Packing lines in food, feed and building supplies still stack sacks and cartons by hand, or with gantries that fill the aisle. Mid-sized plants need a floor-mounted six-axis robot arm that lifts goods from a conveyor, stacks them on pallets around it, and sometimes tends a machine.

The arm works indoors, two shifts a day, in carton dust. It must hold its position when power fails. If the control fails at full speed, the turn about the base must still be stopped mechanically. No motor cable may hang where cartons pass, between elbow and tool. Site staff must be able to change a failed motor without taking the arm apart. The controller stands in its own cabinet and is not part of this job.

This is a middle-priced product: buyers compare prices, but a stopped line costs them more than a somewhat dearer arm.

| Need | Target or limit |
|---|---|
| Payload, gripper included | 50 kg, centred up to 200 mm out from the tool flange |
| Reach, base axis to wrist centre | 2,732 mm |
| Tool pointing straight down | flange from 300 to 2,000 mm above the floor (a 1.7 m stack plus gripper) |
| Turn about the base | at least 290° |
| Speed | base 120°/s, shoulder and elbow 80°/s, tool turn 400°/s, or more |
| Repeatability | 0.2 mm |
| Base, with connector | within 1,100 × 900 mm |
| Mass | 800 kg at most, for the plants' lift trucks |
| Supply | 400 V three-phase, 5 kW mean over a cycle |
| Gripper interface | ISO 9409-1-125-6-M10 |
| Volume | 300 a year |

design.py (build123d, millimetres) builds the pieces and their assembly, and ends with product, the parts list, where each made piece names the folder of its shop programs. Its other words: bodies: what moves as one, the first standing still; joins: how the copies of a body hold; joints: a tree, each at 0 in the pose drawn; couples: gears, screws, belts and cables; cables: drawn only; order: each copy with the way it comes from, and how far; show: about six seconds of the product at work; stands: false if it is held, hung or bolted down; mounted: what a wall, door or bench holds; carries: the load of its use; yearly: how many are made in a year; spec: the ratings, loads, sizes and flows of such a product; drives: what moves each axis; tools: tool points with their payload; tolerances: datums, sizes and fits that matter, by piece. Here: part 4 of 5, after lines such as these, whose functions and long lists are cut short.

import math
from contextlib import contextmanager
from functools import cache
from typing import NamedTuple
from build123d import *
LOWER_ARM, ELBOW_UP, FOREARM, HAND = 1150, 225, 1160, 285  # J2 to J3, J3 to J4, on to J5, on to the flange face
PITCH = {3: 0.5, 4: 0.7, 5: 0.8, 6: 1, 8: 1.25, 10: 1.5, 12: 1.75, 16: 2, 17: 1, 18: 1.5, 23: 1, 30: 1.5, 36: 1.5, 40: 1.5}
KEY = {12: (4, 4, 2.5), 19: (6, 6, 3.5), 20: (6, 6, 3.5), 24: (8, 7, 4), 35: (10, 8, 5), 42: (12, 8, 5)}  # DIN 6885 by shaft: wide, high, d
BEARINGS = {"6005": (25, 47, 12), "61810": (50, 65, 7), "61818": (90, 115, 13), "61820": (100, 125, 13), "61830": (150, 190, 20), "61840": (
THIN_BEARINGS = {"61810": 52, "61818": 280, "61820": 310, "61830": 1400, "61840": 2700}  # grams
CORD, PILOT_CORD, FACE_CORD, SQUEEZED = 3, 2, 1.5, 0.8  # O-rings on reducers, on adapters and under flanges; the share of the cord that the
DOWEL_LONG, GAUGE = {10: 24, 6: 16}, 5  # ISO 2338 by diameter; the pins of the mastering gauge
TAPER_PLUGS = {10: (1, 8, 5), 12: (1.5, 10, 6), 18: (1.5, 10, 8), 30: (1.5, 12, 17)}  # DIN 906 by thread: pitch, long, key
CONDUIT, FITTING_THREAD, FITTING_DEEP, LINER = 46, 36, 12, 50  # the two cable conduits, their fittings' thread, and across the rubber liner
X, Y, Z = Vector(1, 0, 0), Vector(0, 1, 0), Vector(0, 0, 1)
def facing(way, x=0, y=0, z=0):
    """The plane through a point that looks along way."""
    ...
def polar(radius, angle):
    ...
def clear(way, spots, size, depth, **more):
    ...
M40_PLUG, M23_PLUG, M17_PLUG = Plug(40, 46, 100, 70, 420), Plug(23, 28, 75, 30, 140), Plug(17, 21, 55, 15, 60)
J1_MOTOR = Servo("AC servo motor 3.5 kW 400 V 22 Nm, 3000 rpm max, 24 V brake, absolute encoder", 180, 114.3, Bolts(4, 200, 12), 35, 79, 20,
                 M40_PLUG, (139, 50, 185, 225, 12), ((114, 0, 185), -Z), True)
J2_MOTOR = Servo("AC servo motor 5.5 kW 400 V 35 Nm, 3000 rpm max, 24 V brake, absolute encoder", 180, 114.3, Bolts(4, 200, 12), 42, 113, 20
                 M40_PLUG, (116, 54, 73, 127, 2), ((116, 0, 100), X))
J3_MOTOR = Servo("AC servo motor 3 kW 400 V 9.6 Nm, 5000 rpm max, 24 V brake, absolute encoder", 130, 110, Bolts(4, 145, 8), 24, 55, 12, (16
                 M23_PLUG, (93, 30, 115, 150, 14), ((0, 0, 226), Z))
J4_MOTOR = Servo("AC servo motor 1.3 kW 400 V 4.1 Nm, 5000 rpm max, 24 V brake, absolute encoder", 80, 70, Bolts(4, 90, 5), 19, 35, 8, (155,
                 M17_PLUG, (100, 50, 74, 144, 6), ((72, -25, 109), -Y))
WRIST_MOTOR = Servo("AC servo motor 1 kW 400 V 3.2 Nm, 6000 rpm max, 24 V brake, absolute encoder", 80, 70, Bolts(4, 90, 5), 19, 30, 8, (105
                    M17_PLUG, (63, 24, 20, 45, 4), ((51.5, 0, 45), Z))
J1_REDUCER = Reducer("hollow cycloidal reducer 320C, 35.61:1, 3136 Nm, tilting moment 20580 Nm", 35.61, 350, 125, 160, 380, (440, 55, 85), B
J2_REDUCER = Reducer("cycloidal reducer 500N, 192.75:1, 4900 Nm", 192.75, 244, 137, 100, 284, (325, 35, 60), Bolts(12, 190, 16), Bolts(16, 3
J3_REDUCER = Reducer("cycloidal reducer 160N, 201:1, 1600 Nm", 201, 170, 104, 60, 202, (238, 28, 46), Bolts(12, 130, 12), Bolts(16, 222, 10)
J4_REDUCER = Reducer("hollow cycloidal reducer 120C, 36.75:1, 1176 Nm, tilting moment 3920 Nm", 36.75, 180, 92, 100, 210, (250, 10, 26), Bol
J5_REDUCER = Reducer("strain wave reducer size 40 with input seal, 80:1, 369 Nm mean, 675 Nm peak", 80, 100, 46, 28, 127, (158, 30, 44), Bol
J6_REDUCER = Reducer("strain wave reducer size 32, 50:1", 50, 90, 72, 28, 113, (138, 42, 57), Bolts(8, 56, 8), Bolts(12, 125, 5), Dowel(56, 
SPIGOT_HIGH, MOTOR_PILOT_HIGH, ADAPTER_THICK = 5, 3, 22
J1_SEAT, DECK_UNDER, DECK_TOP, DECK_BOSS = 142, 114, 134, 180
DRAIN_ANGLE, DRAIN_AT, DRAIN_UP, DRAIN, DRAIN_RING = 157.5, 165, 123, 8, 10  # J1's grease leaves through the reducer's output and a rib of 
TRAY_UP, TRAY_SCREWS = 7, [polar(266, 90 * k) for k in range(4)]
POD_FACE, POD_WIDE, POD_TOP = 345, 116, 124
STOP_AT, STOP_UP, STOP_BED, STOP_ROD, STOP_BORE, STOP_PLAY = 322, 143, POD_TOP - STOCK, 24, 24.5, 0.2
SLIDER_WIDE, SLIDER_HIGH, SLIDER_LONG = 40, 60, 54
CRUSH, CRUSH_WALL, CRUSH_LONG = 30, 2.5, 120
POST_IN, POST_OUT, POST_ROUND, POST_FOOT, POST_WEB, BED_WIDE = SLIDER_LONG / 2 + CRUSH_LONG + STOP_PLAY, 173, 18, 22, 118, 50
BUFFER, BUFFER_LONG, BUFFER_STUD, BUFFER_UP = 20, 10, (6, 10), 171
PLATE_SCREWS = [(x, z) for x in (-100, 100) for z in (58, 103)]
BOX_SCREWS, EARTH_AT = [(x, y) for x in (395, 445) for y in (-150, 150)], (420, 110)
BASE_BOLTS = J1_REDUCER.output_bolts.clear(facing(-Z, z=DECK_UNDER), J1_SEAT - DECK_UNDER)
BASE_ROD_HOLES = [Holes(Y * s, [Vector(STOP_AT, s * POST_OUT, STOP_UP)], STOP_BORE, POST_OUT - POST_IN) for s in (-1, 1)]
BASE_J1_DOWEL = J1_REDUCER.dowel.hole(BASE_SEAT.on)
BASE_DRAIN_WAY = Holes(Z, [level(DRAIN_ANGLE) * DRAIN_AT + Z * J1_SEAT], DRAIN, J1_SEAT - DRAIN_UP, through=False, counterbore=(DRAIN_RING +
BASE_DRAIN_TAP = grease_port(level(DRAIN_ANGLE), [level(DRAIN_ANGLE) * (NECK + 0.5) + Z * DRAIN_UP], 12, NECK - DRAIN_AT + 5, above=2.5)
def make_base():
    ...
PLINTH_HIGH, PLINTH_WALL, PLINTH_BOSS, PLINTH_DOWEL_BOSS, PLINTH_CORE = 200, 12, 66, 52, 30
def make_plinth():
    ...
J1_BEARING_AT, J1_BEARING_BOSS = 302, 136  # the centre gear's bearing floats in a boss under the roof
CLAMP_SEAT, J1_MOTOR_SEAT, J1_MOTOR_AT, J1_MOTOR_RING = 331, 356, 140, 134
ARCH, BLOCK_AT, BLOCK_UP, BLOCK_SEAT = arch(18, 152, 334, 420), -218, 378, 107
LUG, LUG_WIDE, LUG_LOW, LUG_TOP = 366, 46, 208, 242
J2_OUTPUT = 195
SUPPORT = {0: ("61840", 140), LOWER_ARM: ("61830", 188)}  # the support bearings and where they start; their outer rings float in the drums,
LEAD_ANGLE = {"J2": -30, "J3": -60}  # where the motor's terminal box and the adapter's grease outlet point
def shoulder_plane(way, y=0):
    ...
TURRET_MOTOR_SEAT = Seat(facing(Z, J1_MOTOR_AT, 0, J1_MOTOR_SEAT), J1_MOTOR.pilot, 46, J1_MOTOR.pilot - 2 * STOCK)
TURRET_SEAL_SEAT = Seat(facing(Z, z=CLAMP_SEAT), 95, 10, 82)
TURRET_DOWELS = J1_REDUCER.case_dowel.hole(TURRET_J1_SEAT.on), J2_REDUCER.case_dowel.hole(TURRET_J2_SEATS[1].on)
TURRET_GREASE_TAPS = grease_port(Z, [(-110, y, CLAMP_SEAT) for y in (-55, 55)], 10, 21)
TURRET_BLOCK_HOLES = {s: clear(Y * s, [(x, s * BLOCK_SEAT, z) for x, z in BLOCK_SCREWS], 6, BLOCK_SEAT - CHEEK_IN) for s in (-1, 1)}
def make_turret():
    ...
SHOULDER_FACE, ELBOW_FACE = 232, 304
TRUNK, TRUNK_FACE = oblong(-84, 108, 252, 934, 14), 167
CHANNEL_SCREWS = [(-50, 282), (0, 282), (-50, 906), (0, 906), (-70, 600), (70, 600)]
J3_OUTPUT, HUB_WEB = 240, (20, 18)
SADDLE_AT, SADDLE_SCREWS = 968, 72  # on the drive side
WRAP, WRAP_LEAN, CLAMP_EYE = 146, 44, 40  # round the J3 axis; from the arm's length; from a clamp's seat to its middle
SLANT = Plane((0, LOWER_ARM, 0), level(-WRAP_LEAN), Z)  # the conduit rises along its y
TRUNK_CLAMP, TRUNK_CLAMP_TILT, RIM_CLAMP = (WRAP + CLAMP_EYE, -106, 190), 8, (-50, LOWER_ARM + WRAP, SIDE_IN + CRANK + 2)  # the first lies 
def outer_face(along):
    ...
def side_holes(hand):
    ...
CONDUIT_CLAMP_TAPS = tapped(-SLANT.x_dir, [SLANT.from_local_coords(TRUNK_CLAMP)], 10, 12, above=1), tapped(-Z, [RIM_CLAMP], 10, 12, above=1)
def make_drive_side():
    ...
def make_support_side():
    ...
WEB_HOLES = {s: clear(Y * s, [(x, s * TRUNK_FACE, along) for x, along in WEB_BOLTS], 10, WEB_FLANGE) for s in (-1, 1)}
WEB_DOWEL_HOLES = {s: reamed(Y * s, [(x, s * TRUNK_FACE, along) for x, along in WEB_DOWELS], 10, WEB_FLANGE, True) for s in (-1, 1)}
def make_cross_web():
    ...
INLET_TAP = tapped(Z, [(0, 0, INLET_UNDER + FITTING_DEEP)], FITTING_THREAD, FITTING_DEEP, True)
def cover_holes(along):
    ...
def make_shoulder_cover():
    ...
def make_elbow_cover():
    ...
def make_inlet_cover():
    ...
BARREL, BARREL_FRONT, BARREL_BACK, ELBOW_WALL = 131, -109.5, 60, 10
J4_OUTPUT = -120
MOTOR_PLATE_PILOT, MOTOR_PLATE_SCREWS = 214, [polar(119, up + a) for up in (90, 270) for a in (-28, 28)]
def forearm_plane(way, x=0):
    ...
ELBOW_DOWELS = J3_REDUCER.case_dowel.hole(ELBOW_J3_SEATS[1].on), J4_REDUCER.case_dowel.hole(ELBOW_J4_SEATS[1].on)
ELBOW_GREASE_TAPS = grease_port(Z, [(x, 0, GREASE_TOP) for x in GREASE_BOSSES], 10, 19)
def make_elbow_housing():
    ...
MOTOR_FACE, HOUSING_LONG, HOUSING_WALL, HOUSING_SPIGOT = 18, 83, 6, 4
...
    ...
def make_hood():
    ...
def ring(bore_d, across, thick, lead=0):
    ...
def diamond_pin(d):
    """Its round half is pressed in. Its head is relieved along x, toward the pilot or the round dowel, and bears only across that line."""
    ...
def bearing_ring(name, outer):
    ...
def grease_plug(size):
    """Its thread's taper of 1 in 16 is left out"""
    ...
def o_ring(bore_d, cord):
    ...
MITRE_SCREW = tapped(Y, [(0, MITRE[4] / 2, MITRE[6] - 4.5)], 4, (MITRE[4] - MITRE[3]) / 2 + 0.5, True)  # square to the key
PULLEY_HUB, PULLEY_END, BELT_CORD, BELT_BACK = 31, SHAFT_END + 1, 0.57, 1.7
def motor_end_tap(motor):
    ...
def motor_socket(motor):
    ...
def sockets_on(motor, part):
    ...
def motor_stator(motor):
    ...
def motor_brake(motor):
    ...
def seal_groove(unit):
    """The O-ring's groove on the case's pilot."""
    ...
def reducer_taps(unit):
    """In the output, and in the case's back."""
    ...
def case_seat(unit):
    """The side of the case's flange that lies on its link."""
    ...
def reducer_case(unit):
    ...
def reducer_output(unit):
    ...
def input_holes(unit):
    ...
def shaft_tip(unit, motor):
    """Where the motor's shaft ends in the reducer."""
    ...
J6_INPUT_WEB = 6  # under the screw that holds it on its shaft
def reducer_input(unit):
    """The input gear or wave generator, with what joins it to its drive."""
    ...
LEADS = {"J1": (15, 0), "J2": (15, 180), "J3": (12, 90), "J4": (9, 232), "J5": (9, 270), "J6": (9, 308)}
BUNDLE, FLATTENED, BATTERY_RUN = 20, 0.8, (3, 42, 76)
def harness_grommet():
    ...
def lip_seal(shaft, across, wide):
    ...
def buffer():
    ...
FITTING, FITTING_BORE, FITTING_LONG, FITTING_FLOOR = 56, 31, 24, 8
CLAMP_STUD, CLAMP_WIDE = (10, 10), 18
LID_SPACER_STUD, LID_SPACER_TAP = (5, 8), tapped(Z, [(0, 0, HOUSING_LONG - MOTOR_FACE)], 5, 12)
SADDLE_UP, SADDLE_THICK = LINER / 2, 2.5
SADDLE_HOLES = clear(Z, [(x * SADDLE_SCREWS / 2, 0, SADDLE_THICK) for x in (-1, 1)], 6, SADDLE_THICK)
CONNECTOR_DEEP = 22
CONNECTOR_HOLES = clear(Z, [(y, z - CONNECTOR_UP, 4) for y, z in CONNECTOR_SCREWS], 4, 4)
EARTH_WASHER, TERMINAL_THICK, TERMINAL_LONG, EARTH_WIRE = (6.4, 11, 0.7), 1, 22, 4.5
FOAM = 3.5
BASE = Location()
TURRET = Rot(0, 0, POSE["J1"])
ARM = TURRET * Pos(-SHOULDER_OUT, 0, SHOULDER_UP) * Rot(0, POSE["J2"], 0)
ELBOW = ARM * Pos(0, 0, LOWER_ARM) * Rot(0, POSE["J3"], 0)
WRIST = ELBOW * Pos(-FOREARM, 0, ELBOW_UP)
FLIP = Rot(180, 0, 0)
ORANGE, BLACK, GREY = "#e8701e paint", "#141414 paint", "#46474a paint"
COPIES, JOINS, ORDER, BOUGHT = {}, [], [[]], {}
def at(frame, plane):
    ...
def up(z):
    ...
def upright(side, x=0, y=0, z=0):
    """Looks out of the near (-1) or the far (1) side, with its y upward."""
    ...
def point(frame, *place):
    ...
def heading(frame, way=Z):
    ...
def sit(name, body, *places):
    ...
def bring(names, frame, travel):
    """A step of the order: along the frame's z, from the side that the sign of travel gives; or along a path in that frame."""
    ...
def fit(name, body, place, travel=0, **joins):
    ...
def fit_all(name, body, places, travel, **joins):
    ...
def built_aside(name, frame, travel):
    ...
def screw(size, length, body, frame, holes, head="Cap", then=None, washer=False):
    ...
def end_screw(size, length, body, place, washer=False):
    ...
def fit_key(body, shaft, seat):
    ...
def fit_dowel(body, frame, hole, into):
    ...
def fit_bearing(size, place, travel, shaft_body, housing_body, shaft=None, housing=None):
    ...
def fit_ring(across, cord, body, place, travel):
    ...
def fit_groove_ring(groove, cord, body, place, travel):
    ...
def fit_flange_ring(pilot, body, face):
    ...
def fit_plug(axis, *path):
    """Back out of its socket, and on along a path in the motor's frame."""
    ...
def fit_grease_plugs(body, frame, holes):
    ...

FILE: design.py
def fit_port_plug(unit, body, output):
    fit_grease_plugs(body, output, reducer_taps(unit)[0][-1])


def fit_liner(place, travel, **joins):
    return fit("Conduit liner", "lower arm", place, travel, **joins)


def fit_motor(kind, axis, body, place, rotor, travel=0):
    names = [copy for part in ("frame", "brake", "encoder") for copy in sit(f"{kind} motor {part}", body, place)] + sit(f"{kind} motor rotor", f"{axis} rotor", rotor)
    bring(names, place, travel)
    ROTORS[axis] = names[0], names[-1], place, body


def fit_reducer(axis, bodies, places):
    """Case, output and input; the O-ring on the case's pilot, and the dowels that clock case and output."""
    names = [copy for part, body, place in zip(("case", "output", "input"), bodies, places) for copy in sit(f"{axis} reducer {part}", body, place)]
    bring(names, places[0], 0)
    unit = REDUCERS[axis]
    fit_groove_ring(seal_groove(unit), CORD, bodies[0], places[0], -40 if unit is J5_REDUCER else unit.length)
    for body, place, hole, name in zip(bodies, places, (unit.case_dowel.hole(case_seat(unit)), unit.dowel.hole(facing(-Z))), names):
        fit_dowel(body, place, hole, name)


def case_screws(unit):
    """They enter the flange from the side that faces away from its seat."""
    holes = unit.case_bolts.clear(facing(Z, z=unit.flange[2]), unit.flange[2] - unit.flange[1])
    return holes if unit is J5_REDUCER else holes.from_behind()


def meshed(place, teeth, mate, mate_teeth):
    """Turns a gear about its axis until its teeth fall between those of its mate."""
    def toward(a, b):
        p = (a.inverse() * b * up(50)).position
        return math.degrees(math.atan2(p.Y, p.X))

    sense = -1 if Vector(heading(place)).dot(Vector(heading(mate))) < -0.5 else 1
    return place * Rot(0, 0, toward(place, mate) - (180 - sense * toward(mate, place) * mate_teeth) / teeth)


def motor_screws(motor, length, body, place):
    screw(motor.bolts.size, length, body, place, motor.bolts.clear(facing(Z, z=motor.flange), motor.flange))


def fit_pinion_motor(axis, body, place, pinion, gear, gear_place, end_length, length):
    motor = MOTORS[axis]
    hub = meshed(place * up(-MOTOR_SHOULDER) * FLIP, pinion.teeth, gear_place, gear.teeth)
    fit_flange_ring(motor.pilot, body, place)
    with built_aside(f"{axis} motor", place, pinion.blank.end + 30):
        fit_motor(axis, axis, body, place, hub * FLIP * up(MOTOR_SHOULDER))
        fit(f"{axis} pinion", f"{axis} rotor", hub, motor.reach)
        end_screw(motor.end_screw, end_length, f"{axis} rotor", hub * up(pinion.blank.end), washer=True)
    motor_screws(motor, length, body, place)


def lead_side(axis, case):
    """The case's frame, turned toward the motor's socket."""
    return case * Rot(0, 0, -LEAD_ANGLE[axis])


def fit_inline_reducer(axis, body, case, output, shape, holes, lengths):
    """Reducer and adapter go into their drum from the drive side."""
    unit = REDUCERS[axis]
    adapter = lead_side(axis, case) * up(unit.length)
    with built_aside(f"{axis} drive", case, -unit.length - ADAPTER_THICK):
        fit_reducer(axis, (body, "lower arm", f"{axis} rotor"), (case, output, case))
        with built_aside(f"{axis} adapter", adapter, 30):
            fit(f"{axis} adapter", body, adapter)
            fit_groove_ring(shape.grooves[0], PILOT_CORD, body, adapter, -10)
        screw(unit.rear_bolts.size, lengths[0], body, adapter, holes[0])
        fit_grease_plugs(body, adapter, holes[2])
        fit_flange_ring(MOTORS[axis].pilot, body, adapter * up(ADAPTER_THICK))
    screw(unit.case_bolts.size, lengths[1], body, case, case_screws(unit))


def fit_inline_motor(axis, body, case, output, lengths):
    """The motor goes in, and is changed, through the support side of the finished arm."""
    unit, motor = REDUCERS[axis], MOTORS[axis]
    flange = lead_side(axis, case) * up(unit.length + ADAPTER_THICK)
    fit_motor(axis, axis, body, flange, case * up(unit.length + ADAPTER_THICK), 500)
    motor_screws(motor, lengths[0], body, flange)
    end_screw(motor.end_screw, lengths[1], f"{axis} rotor", case * up(shaft_tip(unit, motor) - 14) * FLIP)
    fit_port_plug(unit, "lower arm", output)


def fit_carrier(name, along, shape, body):
    place, (size, _), clip_at = FAR * Pos(0, along, outer_face(along)) * FLIP, SUPPORT[along], shape.grooves[0][1]
    with built_aside(name.lower(), place, -shape.end - 60):
        piece = fit(name, "lower arm", place)
        fit_bearing(size, place * up(clip_at - BEARINGS[size][2]), 60, "lower arm", body, piece)
        fit(f"Circlip {BEARINGS[size][0]}", "lower arm", place * up(clip_at), 30)
    screw(8, 25, "lower arm", place, carrier_holes(along)[0])


def fit_cover(name, frame, along):
    place = frame * Pos(0, along, outer_face(along))
    fit(name, "lower arm", place, 80)
    screw(5, 12, "lower arm", place, cover_holes(along), "Countersunk")


def fit_spindle(housing, body, place, shaft):
    """A shaft with two bearings, its housing, its keys and its mitre gear. Each bearing is pressed on by its inner ring."""
    spindle = fit("Cross shaft", body, shaft)
    fit_bearing("6005", place * up(CARTRIDGE_FROM), 80, body, "hand", spindle)
    fit("Bearing spacer", body, shaft * up(SPACER_AT), 70)
    case = fit(housing, "hand", place, 100)
    fit_bearing("6005", place * up(SPACER_TO), 40, body, "hand", spindle)
    if housing == "Trunnion":
        fit("Lip seal 32", "hand", place * up(SHAFT_SEAL_AT), -40, press=case)
    fit("Shim 12x18", body, shaft * up(MITRE[6]), -25)
    fit_key(body, shaft, MITRE_KEY)
    gear = fit("Mitre gear", body, shaft, -30)
    screw(4, 6, body, shaft, MITRE_SCREW._replace(spots=[Vector(0, MITRE[3] / 2 + 6, MITRE_SCREW.spots[0].Z)]), "Set")
    fit_key(body, shaft, PULLEY_KEY)
    return gear


def fit_pulley(name, body, shaft):
    wheel = fit(name, body, shaft, 40)
    end_screw(6, 16, body, shaft * up(PULLEY_END), washer=True)
    return wheel


def fit_belt_drive(axis, side, body, shaft):
    """The motor goes through the fork's window on its plate, which is slid back to tension the belt and then screwed tight."""
    middle = at(WRIST, facing(Y * side, motor_at(side)))
    plate = middle * up(BELT_FLOOR)
    motor = plate * Rot(0, 0, 90) * FLIP
    with built_aside(f"{axis} motor", middle, WRIST_MOTOR.ends[2] + 40):
        fit_motor("Wrist", axis, "forearm", motor, plate * FLIP)
        fit("Motor plate", "forearm", plate, 40)
        motor_screws(WRIST_MOTOR, 16, "forearm", motor)
        small = fit_pulley("Motor pulley", f"{axis} rotor", middle)
    large = fit_pulley("Wrist pulley", body, shaft)
    band, = sit(f"{axis} belt", "forearm", PIVOT[side])
    ORDER[-1].append({"put": [band], "in_place": "wound"})
    screw(5, 20, "forearm", plate, clear(Z, [(x, y, MOUNT_THICK) for x, y in MOUNT_SCREWS], 5, MOUNT_THICK), washer=True)
    BELT_COUPLES.append({"follows": f"{axis} rotor", "drive": body, "between": [small, large], "belt": band})


MOTORS = {"J1": J1_MOTOR, "J2": J2_MOTOR, "J3": J3_MOTOR, "J4": J4_MOTOR, "Wrist": WRIST_MOTOR}
REDUCERS = {"J1": J1_REDUCER, "J2": J2_REDUCER, "J3": J3_REDUCER, "J4": J4_REDUCER, "J5": J5_REDUCER, "J6": J6_REDUCER}
WASHERS, END_WASHERS = {5: (5.3, 10, 1), 8: (8.4, 15, 1.6)}, {6: (6.4, 25, 4), 8: (8.4, 45, 4), 10: (10.5, 30, 2.5)}
ROTORS, MESH, BELT_COUPLES = {}, {}, []

# Base and turret
J1_OUTPUT, J1_CASE, J1_WHEEL = up(J1_SEAT), TURRET * up(J1_SEAT), TURRET * up(J1_GEAR_AT)
fit("Base", "base", BASE)
STOP = at(BASE, upright(1, STOP_AT, 0, STOP_UP))
with built_aside("stop slider", BASE, 60):
    fit("Stop slider", "base", STOP)
    for holes in SLIDER_HOLES[1:]:
        fit("Buffer", "base", STOP * holes.seats()[0], 15)
bring(sit("Crush tube", "base", STOP * up(SLIDER_LONG / 2), STOP * up(-SLIDER_LONG / 2 - CRUSH_LONG)), BASE, 60)
fit("Stop rod", "base", STOP, 2 * POST_OUT + 10)
for holes in BASE_ROD_HOLES:
    end_screw(10, 30, "base", holes.seats()[0], washer=True)
fit_flange_ring(DRAIN_RING, "base", BASE_DRAIN_WAY._replace(counterbore=()).seats()[0])
fit_grease_plugs("base", BASE, BASE_DRAIN_TAP)
with built_aside("turret", BASE, 120):
    fit("Turret", "turret", TURRET)
    with built_aside("J1 gearing", BASE, -160):
        fit_reducer("J1", ("turret", "base", "J1 input"), (J1_CASE, J1_OUTPUT, J1_CASE))
        fit("J1 gear", "J1 input", J1_WHEEL, 30)
        screw(6, 20, "J1 input", J1_WHEEL, J1_GEAR.holes)
        fit_bearing("61818", TURRET * up(J1_BEARING_AT), 20, "J1 input", "turret", "J1 gear-1")
    screw(12, 50, "turret", J1_CASE, case_screws(J1_REDUCER))
    DOG_PLACE = TURRET * Pos(-STOP_AT, 0, LUG_LOW - DOG_HIGH)
    fit("Stop dog", "turret", DOG_PLACE, -20)
    screw(8, 55, "turret", DOG_PLACE, DOG_HOLES)
screw(16, 60, "base", BASE, BASE_BOLTS)
with built_aside("cable tube", BASE, -340):
    fit("Cable tube", "base", up(CABLE_TUBE_AT))
    fit_groove_ring(CABLE_TUBE.grooves[0], CORD, "base", up(CABLE_TUBE_AT), CABLE_TUBE.end)
screw(5, 16, "base", up(CABLE_TUBE_AT), CABLE_TUBE_HOLES)
fit("Loop tray", "base", up(TRAY_UP - PLATE_THICK), -20)
screw(5, 12, "base", BASE, clear(-Z, [(x, y, TRAY_UP - PLATE_THICK) for x, y in TRAY_SCREWS], 5, PLATE_THICK), "Button")
fit("Lip seal 75", "turret", TURRET * up(CLAMP_SEAT - TURRET_SEAL_SEAT.depth), 30, press="Turret-1")
fit("Harness clamp", "turret", TURRET * up(CLAMP_SEAT), 30)
screw(6, 30, "turret", TURRET * up(CLAMP_SEAT), CLAMP_HOLES)
fit_grease_plugs("turret", TURRET, TURRET_GREASE_TAPS)
BLOCKS = {s: at(TURRET, upright(s, BLOCK_AT, BLOCK_SEAT, BLOCK_UP)) for s in (-1, 1)}
for side, place in BLOCKS.items():
    fit("Conduit block", "turret", place, 30)
    screw(6, 16, "turret", TURRET, TURRET_BLOCK_HOLES[side].from_behind(), then=Vector(300, 0, 400))
    screw(6, 12, "turret", place, BLOCK_GRUB._replace(spots=[Vector(0, CONDUIT / 2 + 12, BLOCK_GRUB.spots[0].Z)]), "Set")
fit_pinion_motor("J1", "turret", at(TURRET, TURRET_MOTOR_SEAT.on) * Rot(0, 0, 180), J1_PINION, J1_GEAR, J1_WHEEL, 25, 40)

# Shoulder, lower arm and elbow
NEAR, FAR = (at(ARM, upright(s)) for s in (-1, 1))
SHOULDER_AXIS, ELBOW_AXIS = at(TURRET, shoulder_plane(Y)), at(ELBOW, facing(Y))
J2_CASE, J3_CASE = SHOULDER_AXIS * up(-J2_OUTPUT), ELBOW_AXIS * up(-J3_OUTPUT)
J2_HUB, J3_HUB = at(ARM, facing(Y, y=-J2_OUTPUT)), at(ARM, facing(Y, 0, -J3_OUTPUT, LOWER_ARM))
fit_inline_reducer("J2", "turret", J2_CASE, J2_HUB, J2_ADAPTER, J2_ADAPTER_HOLES, (35, 45))
fit("Drive side", "lower arm", NEAR, 60)
screw(16, 50, "lower arm", NEAR, side_holes(1)["hub", 0])
with built_aside("elbow", ELBOW_AXIS, 60):
    fit("Elbow housing", "elbow", ELBOW)
    fit_inline_reducer("J3", "elbow", J3_CASE, J3_HUB, J3_ADAPTER, J3_ADAPTER_HOLES, (35, 40))
    fit_grease_plugs("elbow", ELBOW, ELBOW_GREASE_TAPS)
screw(12, 40, "lower arm", NEAR, side_holes(1)["hub", LOWER_ARM])
with built_aside("cross web", FAR, 40):
    fit("Cross web", "lower arm", ARM)
    for holes in WEB_DOWEL_HOLES.values():
        for name, seat in zip(("Dowel pin 10x24", "Diamond pin 10x24"), holes.seats()):
            fit(name, "lower arm", ARM * seat * Rot(0, 0, 90) * up(-DOWEL_LONG[holes.d] / 2), 20, press="Cross web-1")
screw(10, 30, "lower arm", ARM, WEB_HOLES[-1].from_behind())
CONDUIT_WAYS = SLANT.y_dir * polar(1, TRUNK_CLAMP_TILT)[0] - Z * polar(1, TRUNK_CLAMP_TILT)[1], -X
CONDUIT_CLAMPS = [at(FAR, Plane(holes.spots[0], along, holes.way)) for holes, along in zip(CONDUIT_CLAMP_TAPS, CONDUIT_WAYS)]
with built_aside("support side", FAR, 80):
    fit("Support side", "lower arm", FAR)
    for k, place in enumerate(CONDUIT_CLAMPS):
        with built_aside(f"conduit clamp {k + 1}", place, 12):
            fit_liner(at(place, facing(X, z=CLAMP_EYE)), 25, press=fit("Conduit clamp", "lower arm", place))
screw(10, 30, "lower arm", ARM, WEB_HOLES[1].from_behind())
fit_inline_motor("J2", "turret", J2_CASE, J2_HUB, (40, 30))
fit_inline_motor("J3", "elbow", J3_CASE, J3_HUB, (25, 25))
fit_carrier("Shoulder carrier", 0, J2_CARRIER, "turret")
fit_carrier("Elbow carrier", LOWER_ARM, J3_CARRIER, "elbow")
CHANNEL_HOLES = clear(Z, [(x, along, PLATE_THICK) for x, along in CHANNEL_SCREWS], 5, PLATE_THICK)
for place, holes, travel in ((NEAR * up(TRUNK_FACE - PLATE_THICK), CHANNEL_HOLES.from_behind(), -20), (FAR * up(TRUNK_FACE) * Rot(0, 180, 0), CHANNEL_HOLES, 20)):
    fit("Channel cover", "lower arm", place, [(0, 0, math.copysign(2, travel)), (-240, 0, 0)])
    screw(5, 12, "lower arm", place, holes, "Button", X * -240)
for name, frame, along in (("Shoulder cover", NEAR, 0), ("Shoulder cover", FAR, 0), ("Elbow cover", NEAR, LOWER_ARM)):
    fit_cover(name, frame, along)

# J4
J4_CASE, J4_WHEEL, J4_SLEEVE, HOUSING = (at(ELBOW, forearm_plane(X, x)) for x in (J4_OUTPUT, J4_GEAR_AT, J4_TUBE_AT, BARREL_BACK))
RING, ADAPTER, ROOT = (at(ELBOW, forearm_plane(-X, x)) for x in (J4_OUTPUT + J4_REDUCER.flange[1], J4_OUTPUT, ROOT_AT))
with built_aside("J4 gearing", J4_CASE, -220):
    fit_reducer("J4", ("elbow", "forearm", "J4 input"), (J4_CASE, J4_CASE, J4_CASE))
    fit("J4 gear", "J4 input", J4_WHEEL, 30)
    screw(5, 16, "J4 input", J4_WHEEL, J4_GEAR.holes)
    fit_bearing("61810", J4_WHEEL * up(J4_BEARING_AT), 20, "J4 input", "elbow", "J4 gear-1")
fit("J4 ring", "elbow", RING, 30)
screw(8, 55, "elbow", RING, J4_RING_HOLES[0])
fit_flange_ring(MOTOR_PLATE_PILOT, "elbow", HOUSING)
fit("Motor housing", "elbow", HOUSING, 30)
screw(8, 30, "elbow", HOUSING, HOUSING_HOLES)
with built_aside("J4 cable tube", J4_SLEEVE, -J4_TUBE_LONG - 20):
    fit("J4 cable tube", "forearm", J4_SLEEVE)
    fit_groove_ring(J4_CABLE_TUBE.grooves[0], CORD, "forearm", J4_SLEEVE, J4_TUBE_LONG)
screw(5, 16, "forearm", J4_SLEEVE, J4_TUBE_HOLES)
fit("Lip seal 40", "elbow", HOUSING * up(MOTOR_FACE - J4_SEAL[1]), 30, press="Motor housing-1")
fit_pinion_motor("J4", "elbow", at(HOUSING, HOUSING_MOTOR_SEAT.on) * Rot(0, 0, 90), J4_PINION, J4_GEAR, J4_WHEEL, 16, 16)
fit("Forearm adapter", "forearm", ADAPTER, 30)
screw(10, 30, "forearm", ADAPTER, FOREARM_ADAPTER_HOLES[0])
fit_dowel("forearm", ADAPTER, ROOT_DOWEL.hole(ADAPTER_FACE), "Forearm adapter-1")

# The wrist. The belts run dry. The hand holds grease, behind the J5 reducer's seals and the trunnion's, and the trunnion's flange is laid with sealant
PIVOT, NOSE = {s: at(WRIST, facing(Y * s)) for s in (-1, 1)}, at(WRIST, facing(-X))
NOSE_SHAFT = meshed(NOSE, MITRE[1], PIVOT[-1], MITRE[1])
J5_CASE, J6_CASE = PIVOT[1] * up(J5_OUTPUT), at(WRIST, facing(X, -J6_OUTPUT))
with built_aside("wrist", ROOT, 40):
    fit("Fork", "forearm", WRIST)
    fit("Hand", "hand", WRIST, [(-200, 0, 0)])
    fit_ring(HAND_GROOVE[0], CORD, "hand", J5_CASE * up(-HAND_GROOVE[2] / 2), 70)
    with built_aside("J5 gearing", J5_CASE, 80):
        fit_reducer("J5", ("forearm", "hand", "J5 input"), (J5_CASE, J5_CASE, J5_CASE))
    screw(6, 25, "forearm", J5_CASE, case_screws(J5_REDUCER))
    screw(8, 25, "hand", WRIST, HAND_J5_HOLES, washer=True)
    with built_aside("trunnion", PIVOT[-1], 120):
        MESH["pivot"] = fit_spindle("Trunnion", "J6 pivot shaft", PIVOT[-1], PIVOT[-1])
        fit_bearing("61820", PIVOT[-1] * up(TRUNNION_BEARING_AT + 2), -90, "hand", "forearm", "Trunnion-1", "Fork-1")
    screw(5, 45, "hand", PIVOT[-1], TRUNNION_HOLES)
    with built_aside("nose spindle", NOSE, 160):
        MESH["nose"] = fit_spindle("Cartridge", "J6 input", NOSE, NOSE_SHAFT)
    screw(5, 16, "hand", NOSE, CARTRIDGE_HOLES)
    with built_aside("J6 gearing", J6_CASE, -80):
        fit_reducer("J6", ("hand", "flange", "J6 input"), (J6_CASE, J6_CASE, NOSE_SHAFT * up(J6_OUTPUT) * FLIP))
    screw(5, 25, "hand", J6_CASE, case_screws(J6_REDUCER))
    end_screw(6, 20, "J6 input", NOSE_SHAFT * up(CARTRIDGE_TO + 20 + J6_INPUT_WEB))
    fit_port_plug(J6_REDUCER, "flange", J6_CASE)
    fit("Hand shroud", "hand", NOSE * up(HAND_FRONT), 80)
    screw(6, 60, "hand", NOSE * up(HAND_FRONT), SHROUD_HOLES[0])
    fit("Tool flange", "flange", NOSE * up(J6_OUTPUT), 30)
    screw(8, 25, "flange", NOSE * up(J6_OUTPUT), TOOL_FLANGE_HOLES[0])
    for holes in HAND_GREASE_TAPS:
        fit_grease_plugs("hand", WRIST, holes)
    for axis, side, body in (("J5", 1, "J5 input"), ("J6", -1, "J6 pivot shaft")):
        fit_belt_drive(axis, side, body, PIVOT[side])
        fit("Oval cover", "forearm", PIVOT[side] * up(FORK_FACE), 30)
        screw(4, 16, "forearm", PIVOT[side] * up(FORK_FACE), OVAL_HOLES, "Countersunk")
    fit_dowel("forearm", WRIST, FORK_DOWELS[0], "Fork-1")
    fit("Forearm", "forearm", ROOT, -40)
    screw(8, 35, "forearm", ROOT, FOREARM_TIP_HOLES.from_behind(), washer=True)
for spot in FOREARM_ROOT_HOLES.spots:
    screw(8, 35, "forearm", ROOT, FOREARM_ROOT_HOLES._replace(spots=[spot]), then=Vector(spot.X, spot.Y), washer=True)

# The harness is drawn in from the base. Each plug goes into its motor, and the grommets, clamps and lids are then closed.
fit_plug("J1", (80, 0, 0), (0, 0, 250))
fit("Harness grommet", "turret", TURRET * up(CLAMP_SEAT + CLAMP_HIGH - 22), 30, press="Harness clamp-1")
fit_plug("J2", (48, 0, 0), (0, -400, 0))
fit_plug("J3", (0, 0, 200))
fit_cover("Inlet cover", FAR, LOWER_ARM)
FITTINGS = {-1: HOUSING * HOUSING_GLAND_TAP.seats()[0], 1: FAR * Pos(0, LOWER_ARM, ELBOW_FACE) * INLET_TAP.seats()[0]}
for body, place in zip(("elbow", "lower arm"), FITTINGS.values()):
    fit("Straight fitting", body, place, 20)
SADDLE = NEAR * Pos(0, SADDLE_AT, ELBOW_FACE)
with built_aside("saddle", SADDLE, 60):
    fit_liner(at(SADDLE, facing(Y, z=SADDLE_UP)), 25, press=fit("Conduit saddle", "lower arm", SADDLE))
screw(6, 16, "lower arm", SADDLE, SADDLE_HOLES, "Button")
for axis, side in (("J5", -1), ("J6", 1)):
    fit_plug(axis, (0, 20 * side, 12), (80, 0, 0))
    seat = at(WRIST, facing(Z * side, z=side * HATCH_FLOOR))
    fit("Hatch gasket", "forearm", seat, 10)
    fit("Hatch lid", "forearm", seat * up(SQUEEZED * HATCH_GASKET_THICK), 10)
    screw(3, 10, "forearm", seat * up(SQUEEZED * HATCH_GASKET_THICK), HATCH_HOLES, "Countersunk")
HOUSING_FACE, LID = HOUSING * up(MOTOR_FACE), HOUSING * up(HOUSING_LONG)
fit("Lead clamp", "elbow", HOUSING_FACE, 80)
screw(5, 20, "elbow", HOUSING_FACE, LEAD_CLAMP_HOLES)
fit("Lead grommet", "elbow", HOUSING_FACE * up(LEAD_CLAMP_HIGH - LEAD_GROMMET[1]), 30, press="Lead clamp-1")
fit_all("Hex spacer", "elbow", [HOUSING_FACE * Pos(*spot) for spot in LID_SCREWS], 12)
fit("Motor lid", "elbow", LID, [(0, 0, 1), (0, 190, 0)])
screw(5, 12, "elbow", LID, clear(Z, [(x, y, PLATE_THICK) for x, y in LID_SCREWS], 5, PLATE_THICK), "Button")

fit("Lid grommet", "elbow", LID * Pos(*J4_LEAD_AT), 15, press="Motor lid-1")
fit_plug("J4")

# Connector box, side plates and the encoders' battery
SOCKET = at(BASE, facing(X, BOX_BACK, 0, CONNECTOR_UP))
with built_aside("connector box", BASE, 140):
    fit("Connector box", "base", BASE)
    for holes in BOX_NUTS:
        fit_all("Clinch nut", "base", holes.seats(), 10, press="Connector box-1")
    for offset, travel in ((BOX_WIDE, 10), (-BOX_OUT, -10)):
        fit("Box end", "base", Plane.XZ.offset(offset).location, travel, weld="Connector box-1")
    fit("Entry grommet", "base", BASE, [(30, 0, 0), (0, 0, 130)], press="Connector box-1")
    fit("Base connector", "base", SOCKET, 30)
    screw(4, 10, "base", SOCKET, CONNECTOR_HOLES, "Button")
screw(6, 12, "base", BASE, BOX_HOLES, "Button", Z * BOX_TOP)
TERMINAL = EARTH_HOLE.seats()[0] * up(EARTH_WASHER[2])
fit("Serrated washer", "base", EARTH_HOLE.seats()[0], 130)
fit("Ring terminal", "base", TERMINAL, 130)
screw(6, 12, "base", TERMINAL, clear(Z, [(0, 0, TERMINAL_THICK)], 6, 0), "Button", Z * BOX_TOP)
fit("Hood gasket", "base", up(BOX_TOP), 20)
with built_aside("hood", BASE, 140):
    fit("Hood", "base", BASE)
    for offset, travel in ((HOOD_WIDE, 10), (-HOOD_WIDE - DOUBLER_THICK, -10)):
        fit("Hood doubler", "base", Plane.XZ.offset(offset).location, travel, weld="Hood-1")
screw(4, 10, "base", BASE, HOOD_HOLES, "Button")
PLATE_HOLES = clear(Z, [(x, z, PLATE_THICK) for x, z in PLATE_SCREWS], 6, PLATE_THICK)
BLANK_PLATE, BATTERY = Plane.XZ.offset(POD_FACE).location, Plane.XZ.offset(-POD_FACE - PLATE_THICK).location
BOARD_PLACE, STRAP_PLACE = BATTERY * Pos(*BOARD_AT, BOARD_UP), BATTERY * Pos(*CELLS_AT, STRAP_UP)
CELL_PLACES = [BATTERY * Pos(CELLS_AT[0] + s * (CELL[0] + 0.5) / 2, CELLS_AT[1] - CELL[1] / 2, PLATE_THICK + CELL[0] / 2) * Rot(-90, 0, 0) for s in (-1, 1)]
fit("Side plate", "base", BLANK_PLATE, 20)
screw(6, 12, "base", BLANK_PLATE, PLATE_HOLES, "Button")
with built_aside("battery", BATTERY, -50):
    fit("Battery plate", "base", BATTERY)
    for length, spots in zip((BOARD_UP, STRAP_UP), STANDOFF_SPOTS):
        fit_all(f"Standoff M3x{length}", "base", [BATTERY * Pos(*spot) for spot in spots], -length - 2, press="Battery plate-1")
    fit("Battery board", "base", BOARD_PLACE, 20)
    screw(3, 8, "base", BOARD_PLACE, clear(Z, [(x, y, BOARD_THICK) for x, y in BOARD_SCREWS], 3, BOARD_THICK), "Button")
    bring(sit("Lithium cell", "base", *CELL_PLACES), BATTERY, 20)
    with built_aside("strap", BATTERY, 20):
        fit("Cell strap", "base", STRAP_PLACE)
        fit("Foam pad", "base", STRAP_PLACE * up(-FOAM), -10, glue="Cell strap-1")
    screw(3, 8, "base", STRAP_PLACE, STRAP_HOLES, "Button")
screw(6, 12, "base", BATTERY, PLATE_HOLES.from_behind(), "Button")
fit("Plinth", "base", BASE, -40)


STAND = up(PLINTH_HIGH)  # the frames start at the base's foot, but the finished robot is measured from the floor


def copies(name, piece):
    return [STAND * place * piece for _, place in COPIES[name]]


# ---------------------------------------------------------------- the pieces' materials
MADE = {
    ("ductile iron", BLACK): ["Base", "Plinth"],
    ("ductile iron", ORANGE): ["Turret", "Drive side", "Support side", "Cross web", "Shoulder carrier", "Elbow carrier"],
    ("aluminium A356", ORANGE): ["Shoulder cover", "Elbow cover", "Inlet cover", "Elbow housing", "Motor housing", "Forearm", "Fork", "Oval cover", "Hand"],  # the foundry heat-treats those that carry the load to T6
    ("aluminium 6061-T6", ORANGE): ["J4 ring", "Forearm adapter", "Hand shroud"],
    ("aluminium 6061-T6", "aluminium"): ["Conduit block", "Harness clamp", "Lead clamp", "Cartridge", "Cable tube", "J4 cable tube", "J2 adapter", "J3 adapter", "Motor plate"],
    ("aluminium 5052-H32", ORANGE): ["Channel cover", "Motor lid", "Hatch lid"],
    ("aluminium 5052-H32", "aluminium"): ["Loop tray"],
    ("case-hardening steel 16MnCr5", "steel"): ["J1 gear", "J4 gear", "J1 pinion", "J4 pinion"],
    ("steel C45", "steel"): ["Cross shaft", "Trunnion", "Bearing spacer"],
    ("steel C45", "blackened steel"): ["Tool flange", "Stop dog", "Stop slider"],
    ("alloy steel 42CrMo4", "blackened steel"): ["Stop rod"],
    ("mild steel S235", "blackened steel"): ["Crush tube"],
    ("steel DC01", BLACK): ["Connector box", "Box end", "Hood", "Hood doubler", "Cell strap"],
    ("steel DC01", GREY): ["Side plate", "Battery plate"],
    ("rubber", "black rubber"): ["Hatch gasket"],
    ("foam", "black rubber"): ["Hood gasket"],
    ("FR4", "green plastic"): ["Battery board"],
}
LIP_SEALS = [(75, 95, 10), (J4_TUBE, *J4_SEAL), SHAFT_SEAL]


def buy(name, what, finish=None, **more):
    BOUGHT[name] = {"bought": what, **({"finish": finish} if finish else {}), **more}


def male(d, long, pitch=None):
    return [{"male": True, "d": d, "pitch": pitch or PITCH[d], "from": [0, 0, 0], "to": [0, 0, -long]}]


def threads(*groups):
    return [thread for holes in groups for thread in holes.threads()]


for kind, motor in MOTORS.items():
    for part, share, finish, taps in (("frame", 0.55, BLACK, []), ("brake", 0.17, BLACK, []), ("encoder", 0.03, "black plastic", []), ("rotor", 0.25, "steel", [motor_end_tap(motor)])):
        buy(f"{kind} motor {part}", motor.name, finish, material="steel", grams=round(share * motor.grams), threads=threads(*taps, *sockets_on(motor, part)))
for plug in (M40_PLUG, M23_PLUG, M17_PLUG):
    buy(f"Motor plug {plug.across}x{plug.long}", f"keyed hybrid motor plug M{plug.thread}, 630 V {plug.amps} A", "black plastic", material="zinc", grams=plug.grams, threads=male(plug.thread, 10))
for axis, unit in REDUCERS.items():
    for part, share, taps in (("case", 0.29, reducer_taps(unit)[1]), ("output", 0.68, reducer_taps(unit)[0]), ("input", 0.03, input_holes(unit))):
        buy(f"{axis} reducer {part}", unit.name, "steel", material="steel", grams=round(share * unit.grams), threads=threads(*taps))
for size, (pitch, long, _) in TAPER_PLUGS.items():
    buy(f"Grease plug M{size}", f"taper screw plug DIN 906 M{size} x {pitch}", "zinc steel", material="steel", threads=male(size, long, pitch))
for size, sizes in BEARINGS.items():
    for part, share in (("inner", 0.4), ("outer", 0.6)):
        if size in THIN_BEARINGS:
            buy(f"Bearing {size} {part} ring", "ball bearing {}-2RS, {} x {} x {}".format(size, *sizes), "steel", material="steel", grams=round(share * THIN_BEARINGS[size]))
        else:
            buy(f"Bearing {size} {part} ring", f"BEARING {size}")
for shaft, sizes in CIRCLIPS.items():
    buy(f"Circlip {shaft}", f"circlip SW {shaft} x {sizes[2]}", "blackened steel", material="spring steel", flexible=True)
for seat in (MITRE_KEY, PULLEY_KEY):
    buy(f"Key {seat.shaft}x{seat.long}", "parallel key DIN 6885 A {} x {} x {}".format(*KEY[seat.shaft][:2], seat.long), "steel", material="steel")
for size, sizes in END_WASHERS.items():
    buy(f"End washer M{size}", "washer {} x {} x {}".format(*sizes), "blackened steel", material="steel")
for sizes in LIP_SEALS:
    buy(f"Lip seal {sizes[0]}", "radial shaft seal {} x {} x {}".format(*sizes), "black rubber", material="rubber NBR")
for d, long in DOWEL_LONG.items():
    buy(f"Diamond pin {d}x{long}", f"straight diamond locating pin {d} x {long}, hardened and ground, shank r6", "steel", material="steel")
buy("Dowel pin 10x24", "ISO2338 10x24")
for name, teeth in zip(("Motor pulley", "Wrist pulley"), PULLEY_TEETH):
    buy(name, f"toothed pulley HTD {teeth}-{BELT_PITCH}M-{BELT_WIDE}, bored and keyed", "aluminium", material="aluminium")
for axis, side in (("J5", 1), ("J6", -1)):
    buy(f"{axis} belt", f"toothed belt HTD {BELTS[side]}-{BELT_PITCH}M-{BELT_WIDE}", "black rubber", material="rubber CR")
for length in (BOARD_UP, STRAP_UP):
    buy(f"Standoff M3x{length}", f"STANDOFF M3x{length}")
buy("Washer M5", "ISO7089 M5")
buy("Washer M8", "hardened washer ISO 7092 M8, 300 HV", "zinc steel", material="steel")
buy("Mitre gear", "hardened and ground spiral mitre gear, module {}, {} teeth".format(*MITRE), "steel", material="steel", threads=threads(MITRE_SCREW))
buy("Straight fitting", f"split fitting for a conduit of {CONDUIT}, M{FITTING_THREAD} x 1.5", "black plastic", material="PA6", threads=male(FITTING_THREAD, FITTING_DEEP))
buy("Conduit clamp", f"two-part pipe clamp {LINER}, with M{CLAMP_STUD[0]} stud", "zinc steel", material="steel", threads=male(*CLAMP_STUD))
buy("Conduit liner", f"split clamp liner {CONDUIT} x {LINER}", "black rubber", material="rubber EPDM")
buy("Shim 12x18", "shim rings DIN 988 {} x {}, {} in all".format(*SHIM), "steel", material="steel")
buy("Hex spacer", f"hexagon spacer M5 x {HOUSING_LONG - MOTOR_FACE}, male and female", "zinc steel", material="steel", threads=male(*LID_SPACER_STUD) + threads(LID_SPACER_TAP))
buy("Lead grommet", f"split cable grommet {LEAD_GROMMET[0]}, two holes", "black rubber", material="rubber EPDM")
buy("Lid grommet", f"split cable grommet for a hole of {LID_HOLE}", "black rubber", material="rubber EPDM")
buy("Buffer", f"polyurethane buffer {BUFFER} x {BUFFER_LONG} with M{BUFFER_STUD[0]} stud", "black rubber", material="rubber", grams=9, threads=male(*BUFFER_STUD))
buy("Harness grommet", "split cable grommet 68, six holes", "black rubber", material="rubber EPDM")
buy("Entry grommet", "split cable entry grommet 124 x 65 with strain relief, seven holes", "black rubber", material="rubber EPDM")
buy("Serrated washer", "serrated washer DIN 6798 A 6.4", "zinc steel", material="spring steel")
buy("Ring terminal", "earth ring terminal DIN 46234 6-6", "zinc steel", material="copper")
buy("Conduit saddle", f"saddle clamp {LINER}", "blackened steel", material="steel")
buy("Clinch nut", "CLINCH M4")
buy("Base connector", "heavy-duty connector, size 24B, bulkhead housing with power and signal modules, 690 V 70 A", "grey paint", material="aluminium", grams=450)
buy("Lithium cell", "primary cell ER14505 3.6 V 2.4 Ah, sleeved over both ends, with lead and plug", "#5a3d9c plastic", material="steel", grams=19)
buy("Foam pad", "self-adhesive foam pad 32 x 18 x 3.5", "black plastic", material="foam")

# The holes for the diamond pins are reamed H7, and placed within what the pins' relief takes up.
PIN_POSITION = 0.15
PIN_HOLES = {"Base": [BASE_J1_DOWEL], "Turret": TURRET_DOWELS, "Elbow housing": ELBOW_DOWELS, "Fork": FORK_DOWELS, "Hand": HAND_DOWELS, "Forearm": FOREARM_DOWELS,
             "Forearm adapter": FOREARM_ADAPTER_HOLES[2:4], "Tool flange": TOOL_FLANGE_HOLES[3:4], "Cross web": WEB_DOWEL_HOLES.values(),
             "Drive side": [side_holes(1)[name] for name in ("dowels", ("dowel", 0), ("dowel", LOWER_ARM))], "Support side": [side_holes(-1)["dowels"]]}
TOLERANCES = {name: {"features": [{"at": [round(c, 3) for c in spot - holes.way * holes.depth / 2], "size": "H7", "position": PIN_POSITION} for holes in groups for spot in holes.spots]}
              for name, groups in PIN_HOLES.items()}

# ---------------------------------------------------------------- joints and drives
AXES = {"J1": ("base", "turret", TURRET), "J2": ("turret", "lower arm", SHOULDER_AXIS), "J3": ("lower arm", "elbow", ELBOW_AXIS), "J4": ("elbow", "forearm", J4_CASE), "J5": ("forearm", "hand", PIVOT[-1]), "J6": ("hand", "flange", J6_CASE)}
SPINDLES = {"J1 input": ("turret", J1_CASE), "J4 input": ("elbow", J4_CASE), "J5 input": ("forearm", PIVOT[1]), "J6 input": ("hand", NOSE), "J6 pivot shaft": ("hand", PIVOT[-1]),
            **{f"{axis} rotor": (body, place) for axis, (_, _, place, body) in ROTORS.items()}}
# N m, rated and peak: the lesser of what the reducer bears and motor x ratio x 0.8 (0.75 with a belt and a strain-wave reducer).
# Ratios in all, J1 to J6: 124, 193, 201, 116, 120, 75. At full speed the motors turn 2,890, 2,990, 3,620, 3,980, 5,900 and 5,810 rpm, and the strain-wave inputs under 4,000.
# Pitch lines run at 9.5 m/s on J1, 7.5 on J4 and 7.3 on the mitre gears. The peaks of J2 and J3 tilt the J1 reducer with 12 kN m and the J4 reducer with 3.5.
TORQUE = {"J1": (2180, 4900), "J2": (4900, 9300), "J3": (1540, 4000), "J4": (380, 660), "J5": (285, 560), "J6": (99, 280)}


def hinge(name, on, moves, place, **more):
    return {"name": name, "type": "hinge", "on": on, "moves": moves, "at": point(STAND * place, 0, 0, 0), "axis": heading(place), **more}


def reduces(axis, follows, sense=1):
    return {"follows": follows, "drive": axis, "ratio": sense * REDUCERS[axis].ratio, "between": [f"{axis} reducer input-1", f"{axis} reducer output-1"], "unit": True}


def meshes(follows, drive, follower, driver, ratio=-1):
    return {"follows": follows, "drive": drive, "ratio": ratio, "between": [follower, driver]}


# The J6 belt passes the J5 joint, so the J6 motor also turns with J5. Its couples name J6 only
COUPLES = [
    reduces("J1", "J1 input", -1), meshes("J1 rotor", "J1 input", "J1 pinion-1", "J1 gear-1", -J1_GEAR.teeth / J1_PINION.teeth),
    reduces("J2", "J2 rotor"),
    reduces("J3", "J3 rotor"),
    reduces("J4", "J4 input"), meshes("J4 rotor", "J4 input", "J4 pinion-1", "J4 gear-1", -J4_GEAR.teeth / J4_PINION.teeth),
    reduces("J5", "J5 input"),
    reduces("J6", "J6 input"), meshes("J6 pivot shaft", "J6 input", MESH["pivot"], MESH["nose"]),
    *BELT_COUPLES,
]


# ---------------------------------------------------------------- cables
def route(radius, *corners):
    """Points and headings along straight runs between corners (body, frame, x, y, z), with round bends."""
    spots, way = [(body, Vector(point(frame, *place))) for body, frame, *place in corners], []
    runs = [(b - a).normalized() for (_, a), (_, b) in zip(spots, spots[1:])]
    for (body, here), before, after in zip(spots, runs[:1] + runs, runs + runs[-1:]):
        half = math.radians(before.get_angle(after)) / 2
        if half < 0.03:
            way.append((body, here, (before + after).normalized()))
            continue
        middle = body, here + (after - before).normalized() * (radius / math.cos(half) - radius), (before + after).normalized()
        way += [(body, here - before * radius * math.tan(half), before), *[middle] * (half > 0.4), (body, here + after * radius * math.tan(half), after)]
    return way


def beside(way, top, over, aside):
    """A lead in a bundle: it runs so far over and to the right of the bundle's middle, and top is carried round each bend."""
    moved, before = [], way[0][2]
    for body, spot, along in way:
        if before.cross(along).length > 1e-6:
            top = top.rotate(Axis((0, 0, 0), before.cross(along)), before.get_angle(along))
        moved.append((body, spot + top * over + along.cross(top) * aside, along))
        before = along
    return moved


def cable(d, way, finish="black rubber"):
    return {"d": d, "finish": finish, "through": [[body, [round(c, 2) for c in spot + STAND.position], [round(c, 4) for c in along]] for body, spot, along in way]}


def arm(x, y, along):
    return "lower arm", ARM, x, y, along


def lower_conduit(side, to):
    """From the block on the turret, over the shoulder cover and up the tunnel."""
    return [("turret", BLOCKS[side], 0, 0, BLOCK_THICK - BLOCK_SOCKET.depth), ("turret", BLOCKS[side], 0, 0, TUNNEL_AT - BLOCK_SEAT), arm(-45, side * TUNNEL_AT, -78), arm(-4, side * TUNNEL_AT, to)]


def near_conduit():
    """Out of the tunnel's upper mouth, through the saddle, and in a free bend over the elbow's cover to the motor housing."""
    over = [arm(0, -OVER_SADDLE, 925), arm(0, -OVER_SADDLE, 1005), arm(0, -OVER_COVER, 1060)]
    return [*over, ("elbow", FITTINGS[-1], 0, 0, OVER_COVER - GLAND_FACE), ("elbow", FITTINGS[-1], 0, 0, FITTING_FLOOR)]


def far_conduit():
    """Through the window and the clamp on the trunk, round the elbow's drum to the clamp on the rim, and in a bow into the inlet cover. All of it stays with the lower arm."""
    to_front, top = WRAP * math.tan(math.radians(WRAP_LEAN / 2)) - TRUNK_CLAMP[1], LOWER_ARM + WRAP
    lane, back, out = RIM_CLAMP[2] - CLAMP_EYE, math.sqrt((2 * CONDUIT_BEND + 1) ** 2 - WRAP ** 2), ELBOW_FACE + INLET_TAP.spots[0].Z + FITTING_LONG + CONDUIT_BEND
    slant = [("lower arm", CONDUIT_CLAMPS[0], along, 0, CLAMP_EYE) for along in (-73, to_front / math.cos(math.radians(TRUNK_CLAMP_TILT)))]
    return [*slant, arm(-WRAP, lane, top), arm(back, lane, top), arm(back, out, top), arm(0, out, LOWER_ARM), ("lower arm", FITTINGS[1], 0, 0, FITTING_FLOOR)]


CONDUIT_BEND, TUNNEL_AT, OVER_SADDLE, OVER_COVER = 3.03 * CONDUIT, 268, ELBOW_FACE + SADDLE_UP, ELBOW_FACE + 36
CONDUITS = {-1: route(CONDUIT_BEND, *lower_conduit(-1, 640), *near_conduit()), 1: route(CONDUIT_BEND, *lower_conduit(1, 640), *far_conduit())}
# The six leads lie in a loose loop on the tray. With it, 1.3 m are free between the two grommets, and J1 twists them by 130 degrees a metre
LOOP_BEND, LOOP_UP, LOOP_OUT = 96, 38, 200
J1_LOOP = route(LOOP_BEND, *(("base", BASE, *spot) for spot in ((BOX_BACK - CONNECTOR_DEEP, 0, CONNECTOR_UP), (315, 0, CONNECTOR_UP), (190, 0, LOOP_UP + 12), (130, -LOOP_OUT, LOOP_UP), (-LOOP_OUT, -LOOP_OUT, LOOP_UP),
                                                                (-LOOP_OUT, 0, LOOP_UP), (0, 0, LOOP_UP), (0, 0, J1_SEAT + 10))))
IN_CONDUIT = {"J3": (0, 0), "J4": polar(6, 180), "J5": polar(6, -60), "J6": polar(6, 60)}  # over and aside its middle


def last_run(axis, start):
    """The corners from a conduit's end to the motor's plug."""
    motor, (_, _, place, body) = MOTORS.get(axis, WRIST_MOTOR), ROTORS[axis]
    seat, side = place * motor_socket(motor).seats()[0], 1 if axis == "J5" else -1
    plug, before_plug = ((body, seat, 0, 0, motor.plug.long + out) for out in (0, 3.1 * LEADS[axis][0] + 6))
    if axis in ("J1", "J2"):
        return [("turret", TURRET, *start, 380 if axis == "J1" else 432), *[before_plug] * (axis == "J2"), *[(body, seat, 0, 0, motor.plug.long + 15)] * (axis == "J1"), plug]
    if axis == "J3":
        return [("lower arm", FITTINGS[1], 0, 0, FITTING_FLOOR), plug]
    x, y, z = (HOUSING.inverse() * Pos(start)).position
    inside = [("elbow", HOUSING, x, y, z), ("elbow", HOUSING, -GLAND_FACE + 26, y, z)]
    if axis == "J4":
        return [*inside, ("elbow", HOUSING, -30, J4_LEAD_AT[1], z), ("elbow", HOUSING, *J4_LEAD_AT, z), before_plug, plug]
    at_tube, arch_up = WRIST_LEADS_AT * side, MOTOR_FACE + LEAD_CLAMP_HIGH + 32
    return [*inside, ("elbow", HOUSING, -44, 22 + at_tube, arch_up), ("elbow", HOUSING, 0, at_tube, arch_up), ("elbow", HOUSING, 0, at_tube, MOTOR_FACE),
            *(("forearm", WRIST, along, -8 * side, 0) for along in (FORK_LONG, FORK_LONG - 70)), ("forearm", WRIST, FORK_LONG - 170, -42 * side, -motor.socket[0][0] * side), before_plug, plug]


def motor_lead(axis):
    """One hybrid cable: connector, duct, loop, J1 tube, grommet, and on to the motor's plug."""
    d, angle = LEADS[axis]
    (x, y), bend = polar(BUNDLE, angle), 3.1 * d
    loop, rise = beside(J1_LOOP, Z, -FLATTENED * x, -y), ("turret", TURRET, x, y, CLAMP_SEAT - 10)
    if axis not in IN_CONDUIT:
        return loop + route(bend, rise, *last_run(axis, (x, y)))
    side, (over, aside) = 1 if axis == "J3" else -1, IN_CONDUIT[axis]
    inlet = [("turret", TURRET, *spot) for spot in ((x, y, 409 + x), (-120, y, 409 + x), (BLOCK_AT - aside, 2 * y, BLOCK_UP + over), (BLOCK_AT - aside, side * BLOCK_SEAT, BLOCK_UP + over))]
    conduit = beside(CONDUITS[side], Z, over, aside)
    return loop + route(bend, rise, *inlet) + conduit + route(bend, *last_run(axis, conduit[-1][1]))[1:]


def base_lead(d, *corners):
    return route(3.1 * d, *(("base", frame, *spot) for frame, *spot in corners))


BOARD_PLUGS = {"J1": (24, -8), "J2": (24, 8), "J3": (-22, 0)}
PLUG_TOP = BOARD_THICK + 9

# Supply: 400 V from six servo drives in the controller's cabinet, which also holds the stop circuit; all cables end at the base connector.
# Each hybrid cable carries its motor's three phases and earth, 24 V for the brake (1 A), the thermistor, 5 V and data for the encoder, and 3.6 V from the battery board.
#   J1, J2: 15 across, 4 x 4 mm2, up to 21 A rated and 40 A for seconds, M40 plugs of 70 A; through the J1 tube into the turret.
#   J3: 12 across, 4 x 1.5 mm2, 9 A and 24 A, an M23 plug of 30 A; through the far conduit, and along the J3 axis straight into the motor's end. J3 twists its last metre by 90 degrees each way.
#   J4, J5, J6: 9 across, 4 x 0.75 mm2, up to 4 A and 9 A, M17 plugs of 15 A; through the near conduit, and J5 and J6 on through the J4 tube and the forearm, where J4 twists their free 1.2 m.
# The harness is made and tested on the bench: grommets, liners and fittings are split, and each plug passes the J1 and J4 tubes and the fittings' holes beside the leads before it.
# The drives limit these currents and are fused in the cabinet. Earth: each motor's own core, and 6 mm2 from the connector to a screw that bonds box and base; the hood's screws bear on bare metal.
# No conduit slides in a clamp: each crosses its joints in a free bend over the axis, and is held on both sides of it.
# Battery: two 3.6 V cells, a diode each and a fuse on the board, 0.3 mA to the six encoders by way of the connector's terminals.
CABLES = [*(cable(CONDUIT, way) for way in CONDUITS.values()),
          *(cable(LEADS[axis][0], motor_lead(axis), "#d9641a rubber") for axis in LEADS),
          *(cable(1.5, base_lead(1.5, (cell, 0, 0, 0), (cell, 0, -2, -6), (cell, 0, -out, -6), (BOARD_PLACE, *BOARD_PLUGS[plug], out), (BOARD_PLACE, *BOARD_PLUGS[plug], PLUG_TOP)), "red rubber")
            for cell, plug, out in zip(CELL_PLACES, ("J1", "J2"), (28, 34))),
          cable(BATTERY_RUN[0], base_lead(BATTERY_RUN[0], (BOARD_PLACE, *BOARD_PLUGS["J3"], PLUG_TOP), (BASE, -64, 200, 76), (BASE, -40, 170, 60), (BASE, 170, BATTERY_RUN[1], 60),
                                          *((BASE, x, *BATTERY_RUN[1:]) for x in (BOX_FRONT - 17, BOX_BACK - CONNECTOR_DEEP)))),
          cable(EARTH_WIRE, base_lead(EARTH_WIRE, (TERMINAL, 0, -TERMINAL_LONG, 3.5), (TERMINAL, 0, 50 - EARTH_AT[1], 3.5), *((BASE, x, 50, CONNECTOR_UP + 6) for x in (EARTH_AT[0], BOX_BACK - CONNECTOR_DEEP))), "#9bbf1e rubber")]

if __name__ == "__main__":
    assembly = Compound(children=[
        *copies("Base", make_base()),  # Base
        *copies("Plinth", make_plinth()),  # Plinth
        *copies("Turret", make_turret()),  # Turret
        *copies("J1 gear", make_j1_gear()),  # J1 gear
        *copies("Stop dog", make_stop_dog()),  # Stop dog
        *copies("Stop slider", make_stop_slider()),  # Stop slider
        *copies("Stop rod", make_stop_rod()),  # Stop rod
        *copies("Crush tube", make_crush_tube()),  # Crush tube
        *copies("Cable tube", make_cable_tube()),  # Cable tube
        *copies("Loop tray", make_loop_tray()),  # Loop tray
        *copies("Harness clamp", make_harness_clamp()),  # Harness clamp
        *copies("Conduit block", make_conduit_block()),  # Conduit block
        *copies("J1 pinion", make_j1_pinion()),  # J1 pinion
        *copies("J2 adapter", make_j2_adapter()),  # J2 adapter
        *copies("Drive side", make_drive_side()),  # Drive side
        *copies("Elbow housing", make_elbow_housing()),  # Elbow housing
        *copies("J3 adapter", make_j3_adapter()),  # J3 adapter
        *copies("Cross web", make_cross_web()),  # Cross web
        *copies("Support side", make_support_side()),  # Support side
        *copies("Shoulder carrier", make_shoulder_carrier()),  # Shoulder carrier
        *copies("Elbow carrier", make_elbow_carrier()),  # Elbow carrier
        *copies("Channel cover", make_channel_cover()),  # Channel cover
        *copies("Shoulder cover", make_shoulder_cover()),  # Shoulder cover
        *copies("Elbow cover", make_elbow_cover()),  # Elbow cover
        *copies("Inlet cover", make_inlet_cover()),  # Inlet cover
        *copies("J4 gear", make_j4_gear()),  # J4 gear
        *copies("J4 ring", make_j4_ring()),  # J4 ring
        *copies("Motor housing", make_motor_housing()),  # Motor housing
        *copies("Lead clamp", make_lead_clamp()),  # Lead clamp
        *copies("Motor lid", make_motor_lid()),  # Motor lid
        *copies("J4 cable tube", make_j4_cable_tube()),  # J4 cable tube
        *copies("J4 pinion", make_j4_pinion()),  # J4 pinion
        *copies("Forearm adapter", make_forearm_adapter()),  # Forearm adapter
        *copies("Fork", make_fork()),  # Fork
        *copies("Hatch lid", make_hatch_lid()),  # Hatch lid
        *copies("Hatch gasket", make_hatch_gasket()),  # Hatch gasket
        *copies("Hand", make_hand()),  # Hand
        *copies("Trunnion", make_trunnion()),  # Trunnion
        *copies("Cross shaft", make_cross_shaft()),  # Cross shaft
        *copies("Bearing spacer", make_bearing_spacer()),  # Bearing spacer
        *copies("Cartridge", make_cartridge()),  # Cartridge
        *copies("Hand shroud", make_hand_shroud()),  # Hand shroud
        *copies("Tool flange", make_tool_flange()),  # Tool flange
        *copies("Motor plate", make_motor_plate()),  # Motor plate
        *copies("Oval cover", make_oval_cover()),  # Oval cover
        *copies("Forearm", make_forearm()),  # Forearm
        *copies("Connector box", make_connector_box()),  # Connector box
        *copies("Box end", make_box_end()),  # Box end
        *copies("Hood gasket", make_hood_gasket()),  # Hood gasket
        *copies("Hood", make_hood()),  # Hood
        *copies("Hood doubler", make_hood_doubler()),  # Hood doubler
        *copies("Side plate", make_side_plate()),  # Side plate
        *copies("Battery plate", make_battery_plate()),  # Battery plate
        *copies("Battery board", make_battery_board()),  # Battery board
        *copies("Cell strap", make_cell_strap()),  # Cell strap
        *copies("Buffer", buffer()),  # Buffer
        *copies("End washer M10", ring(*END_WASHERS[10])),  # End washer M10
        *copies("Grease plug M10", grease_plug(10)),  # Grease plug M10
        *copies("Grease plug M12", grease_plug(12)),  # Grease plug M12
        *copies("O-ring 10x1.5", o_ring(10, 1.5)),  # O-ring 10x1.5
        *copies("J1 reducer case", reducer_case(J1_REDUCER)),  # J1 reducer case
        *copies("J1 reducer output", reducer_output(J1_REDUCER)),  # J1 reducer output
        *copies("J1 reducer input", reducer_input(J1_REDUCER)),  # J1 reducer input
        *copies("Bearing 61818 inner ring", bearing_ring("61818", outer=False)),  # Bearing 61818 inner ring
        *copies("Bearing 61818 outer ring", bearing_ring("61818", outer=True)),  # Bearing 61818 outer ring
        *copies("O-ring 375x3", o_ring(375, 3)),  # O-ring 375x3
        *copies("Diamond pin 6x16", diamond_pin(6)),  # Diamond pin 6x16
        *copies("Diamond pin 10x24", diamond_pin(10)),  # Diamond pin 10x24
        *copies("Dowel pin 10x24", ring(0, 10, 24, 1)),  # Dowel pin 10x24
        *copies("O-ring 95x3", o_ring(95, 3)),  # O-ring 95x3
        *copies("Lip seal 75", lip_seal(*LIP_SEALS[0])),  # Lip seal 75
        *copies("Harness grommet", harness_grommet()),  # Harness grommet
        *copies("O-ring 114x1.5", o_ring(114, 1.5)),  # O-ring 114x1.5
        *copies("J1 motor frame", motor_stator(J1_MOTOR)),  # J1 motor frame
        *copies("J1 motor brake", motor_brake(J1_MOTOR)),  # J1 motor brake
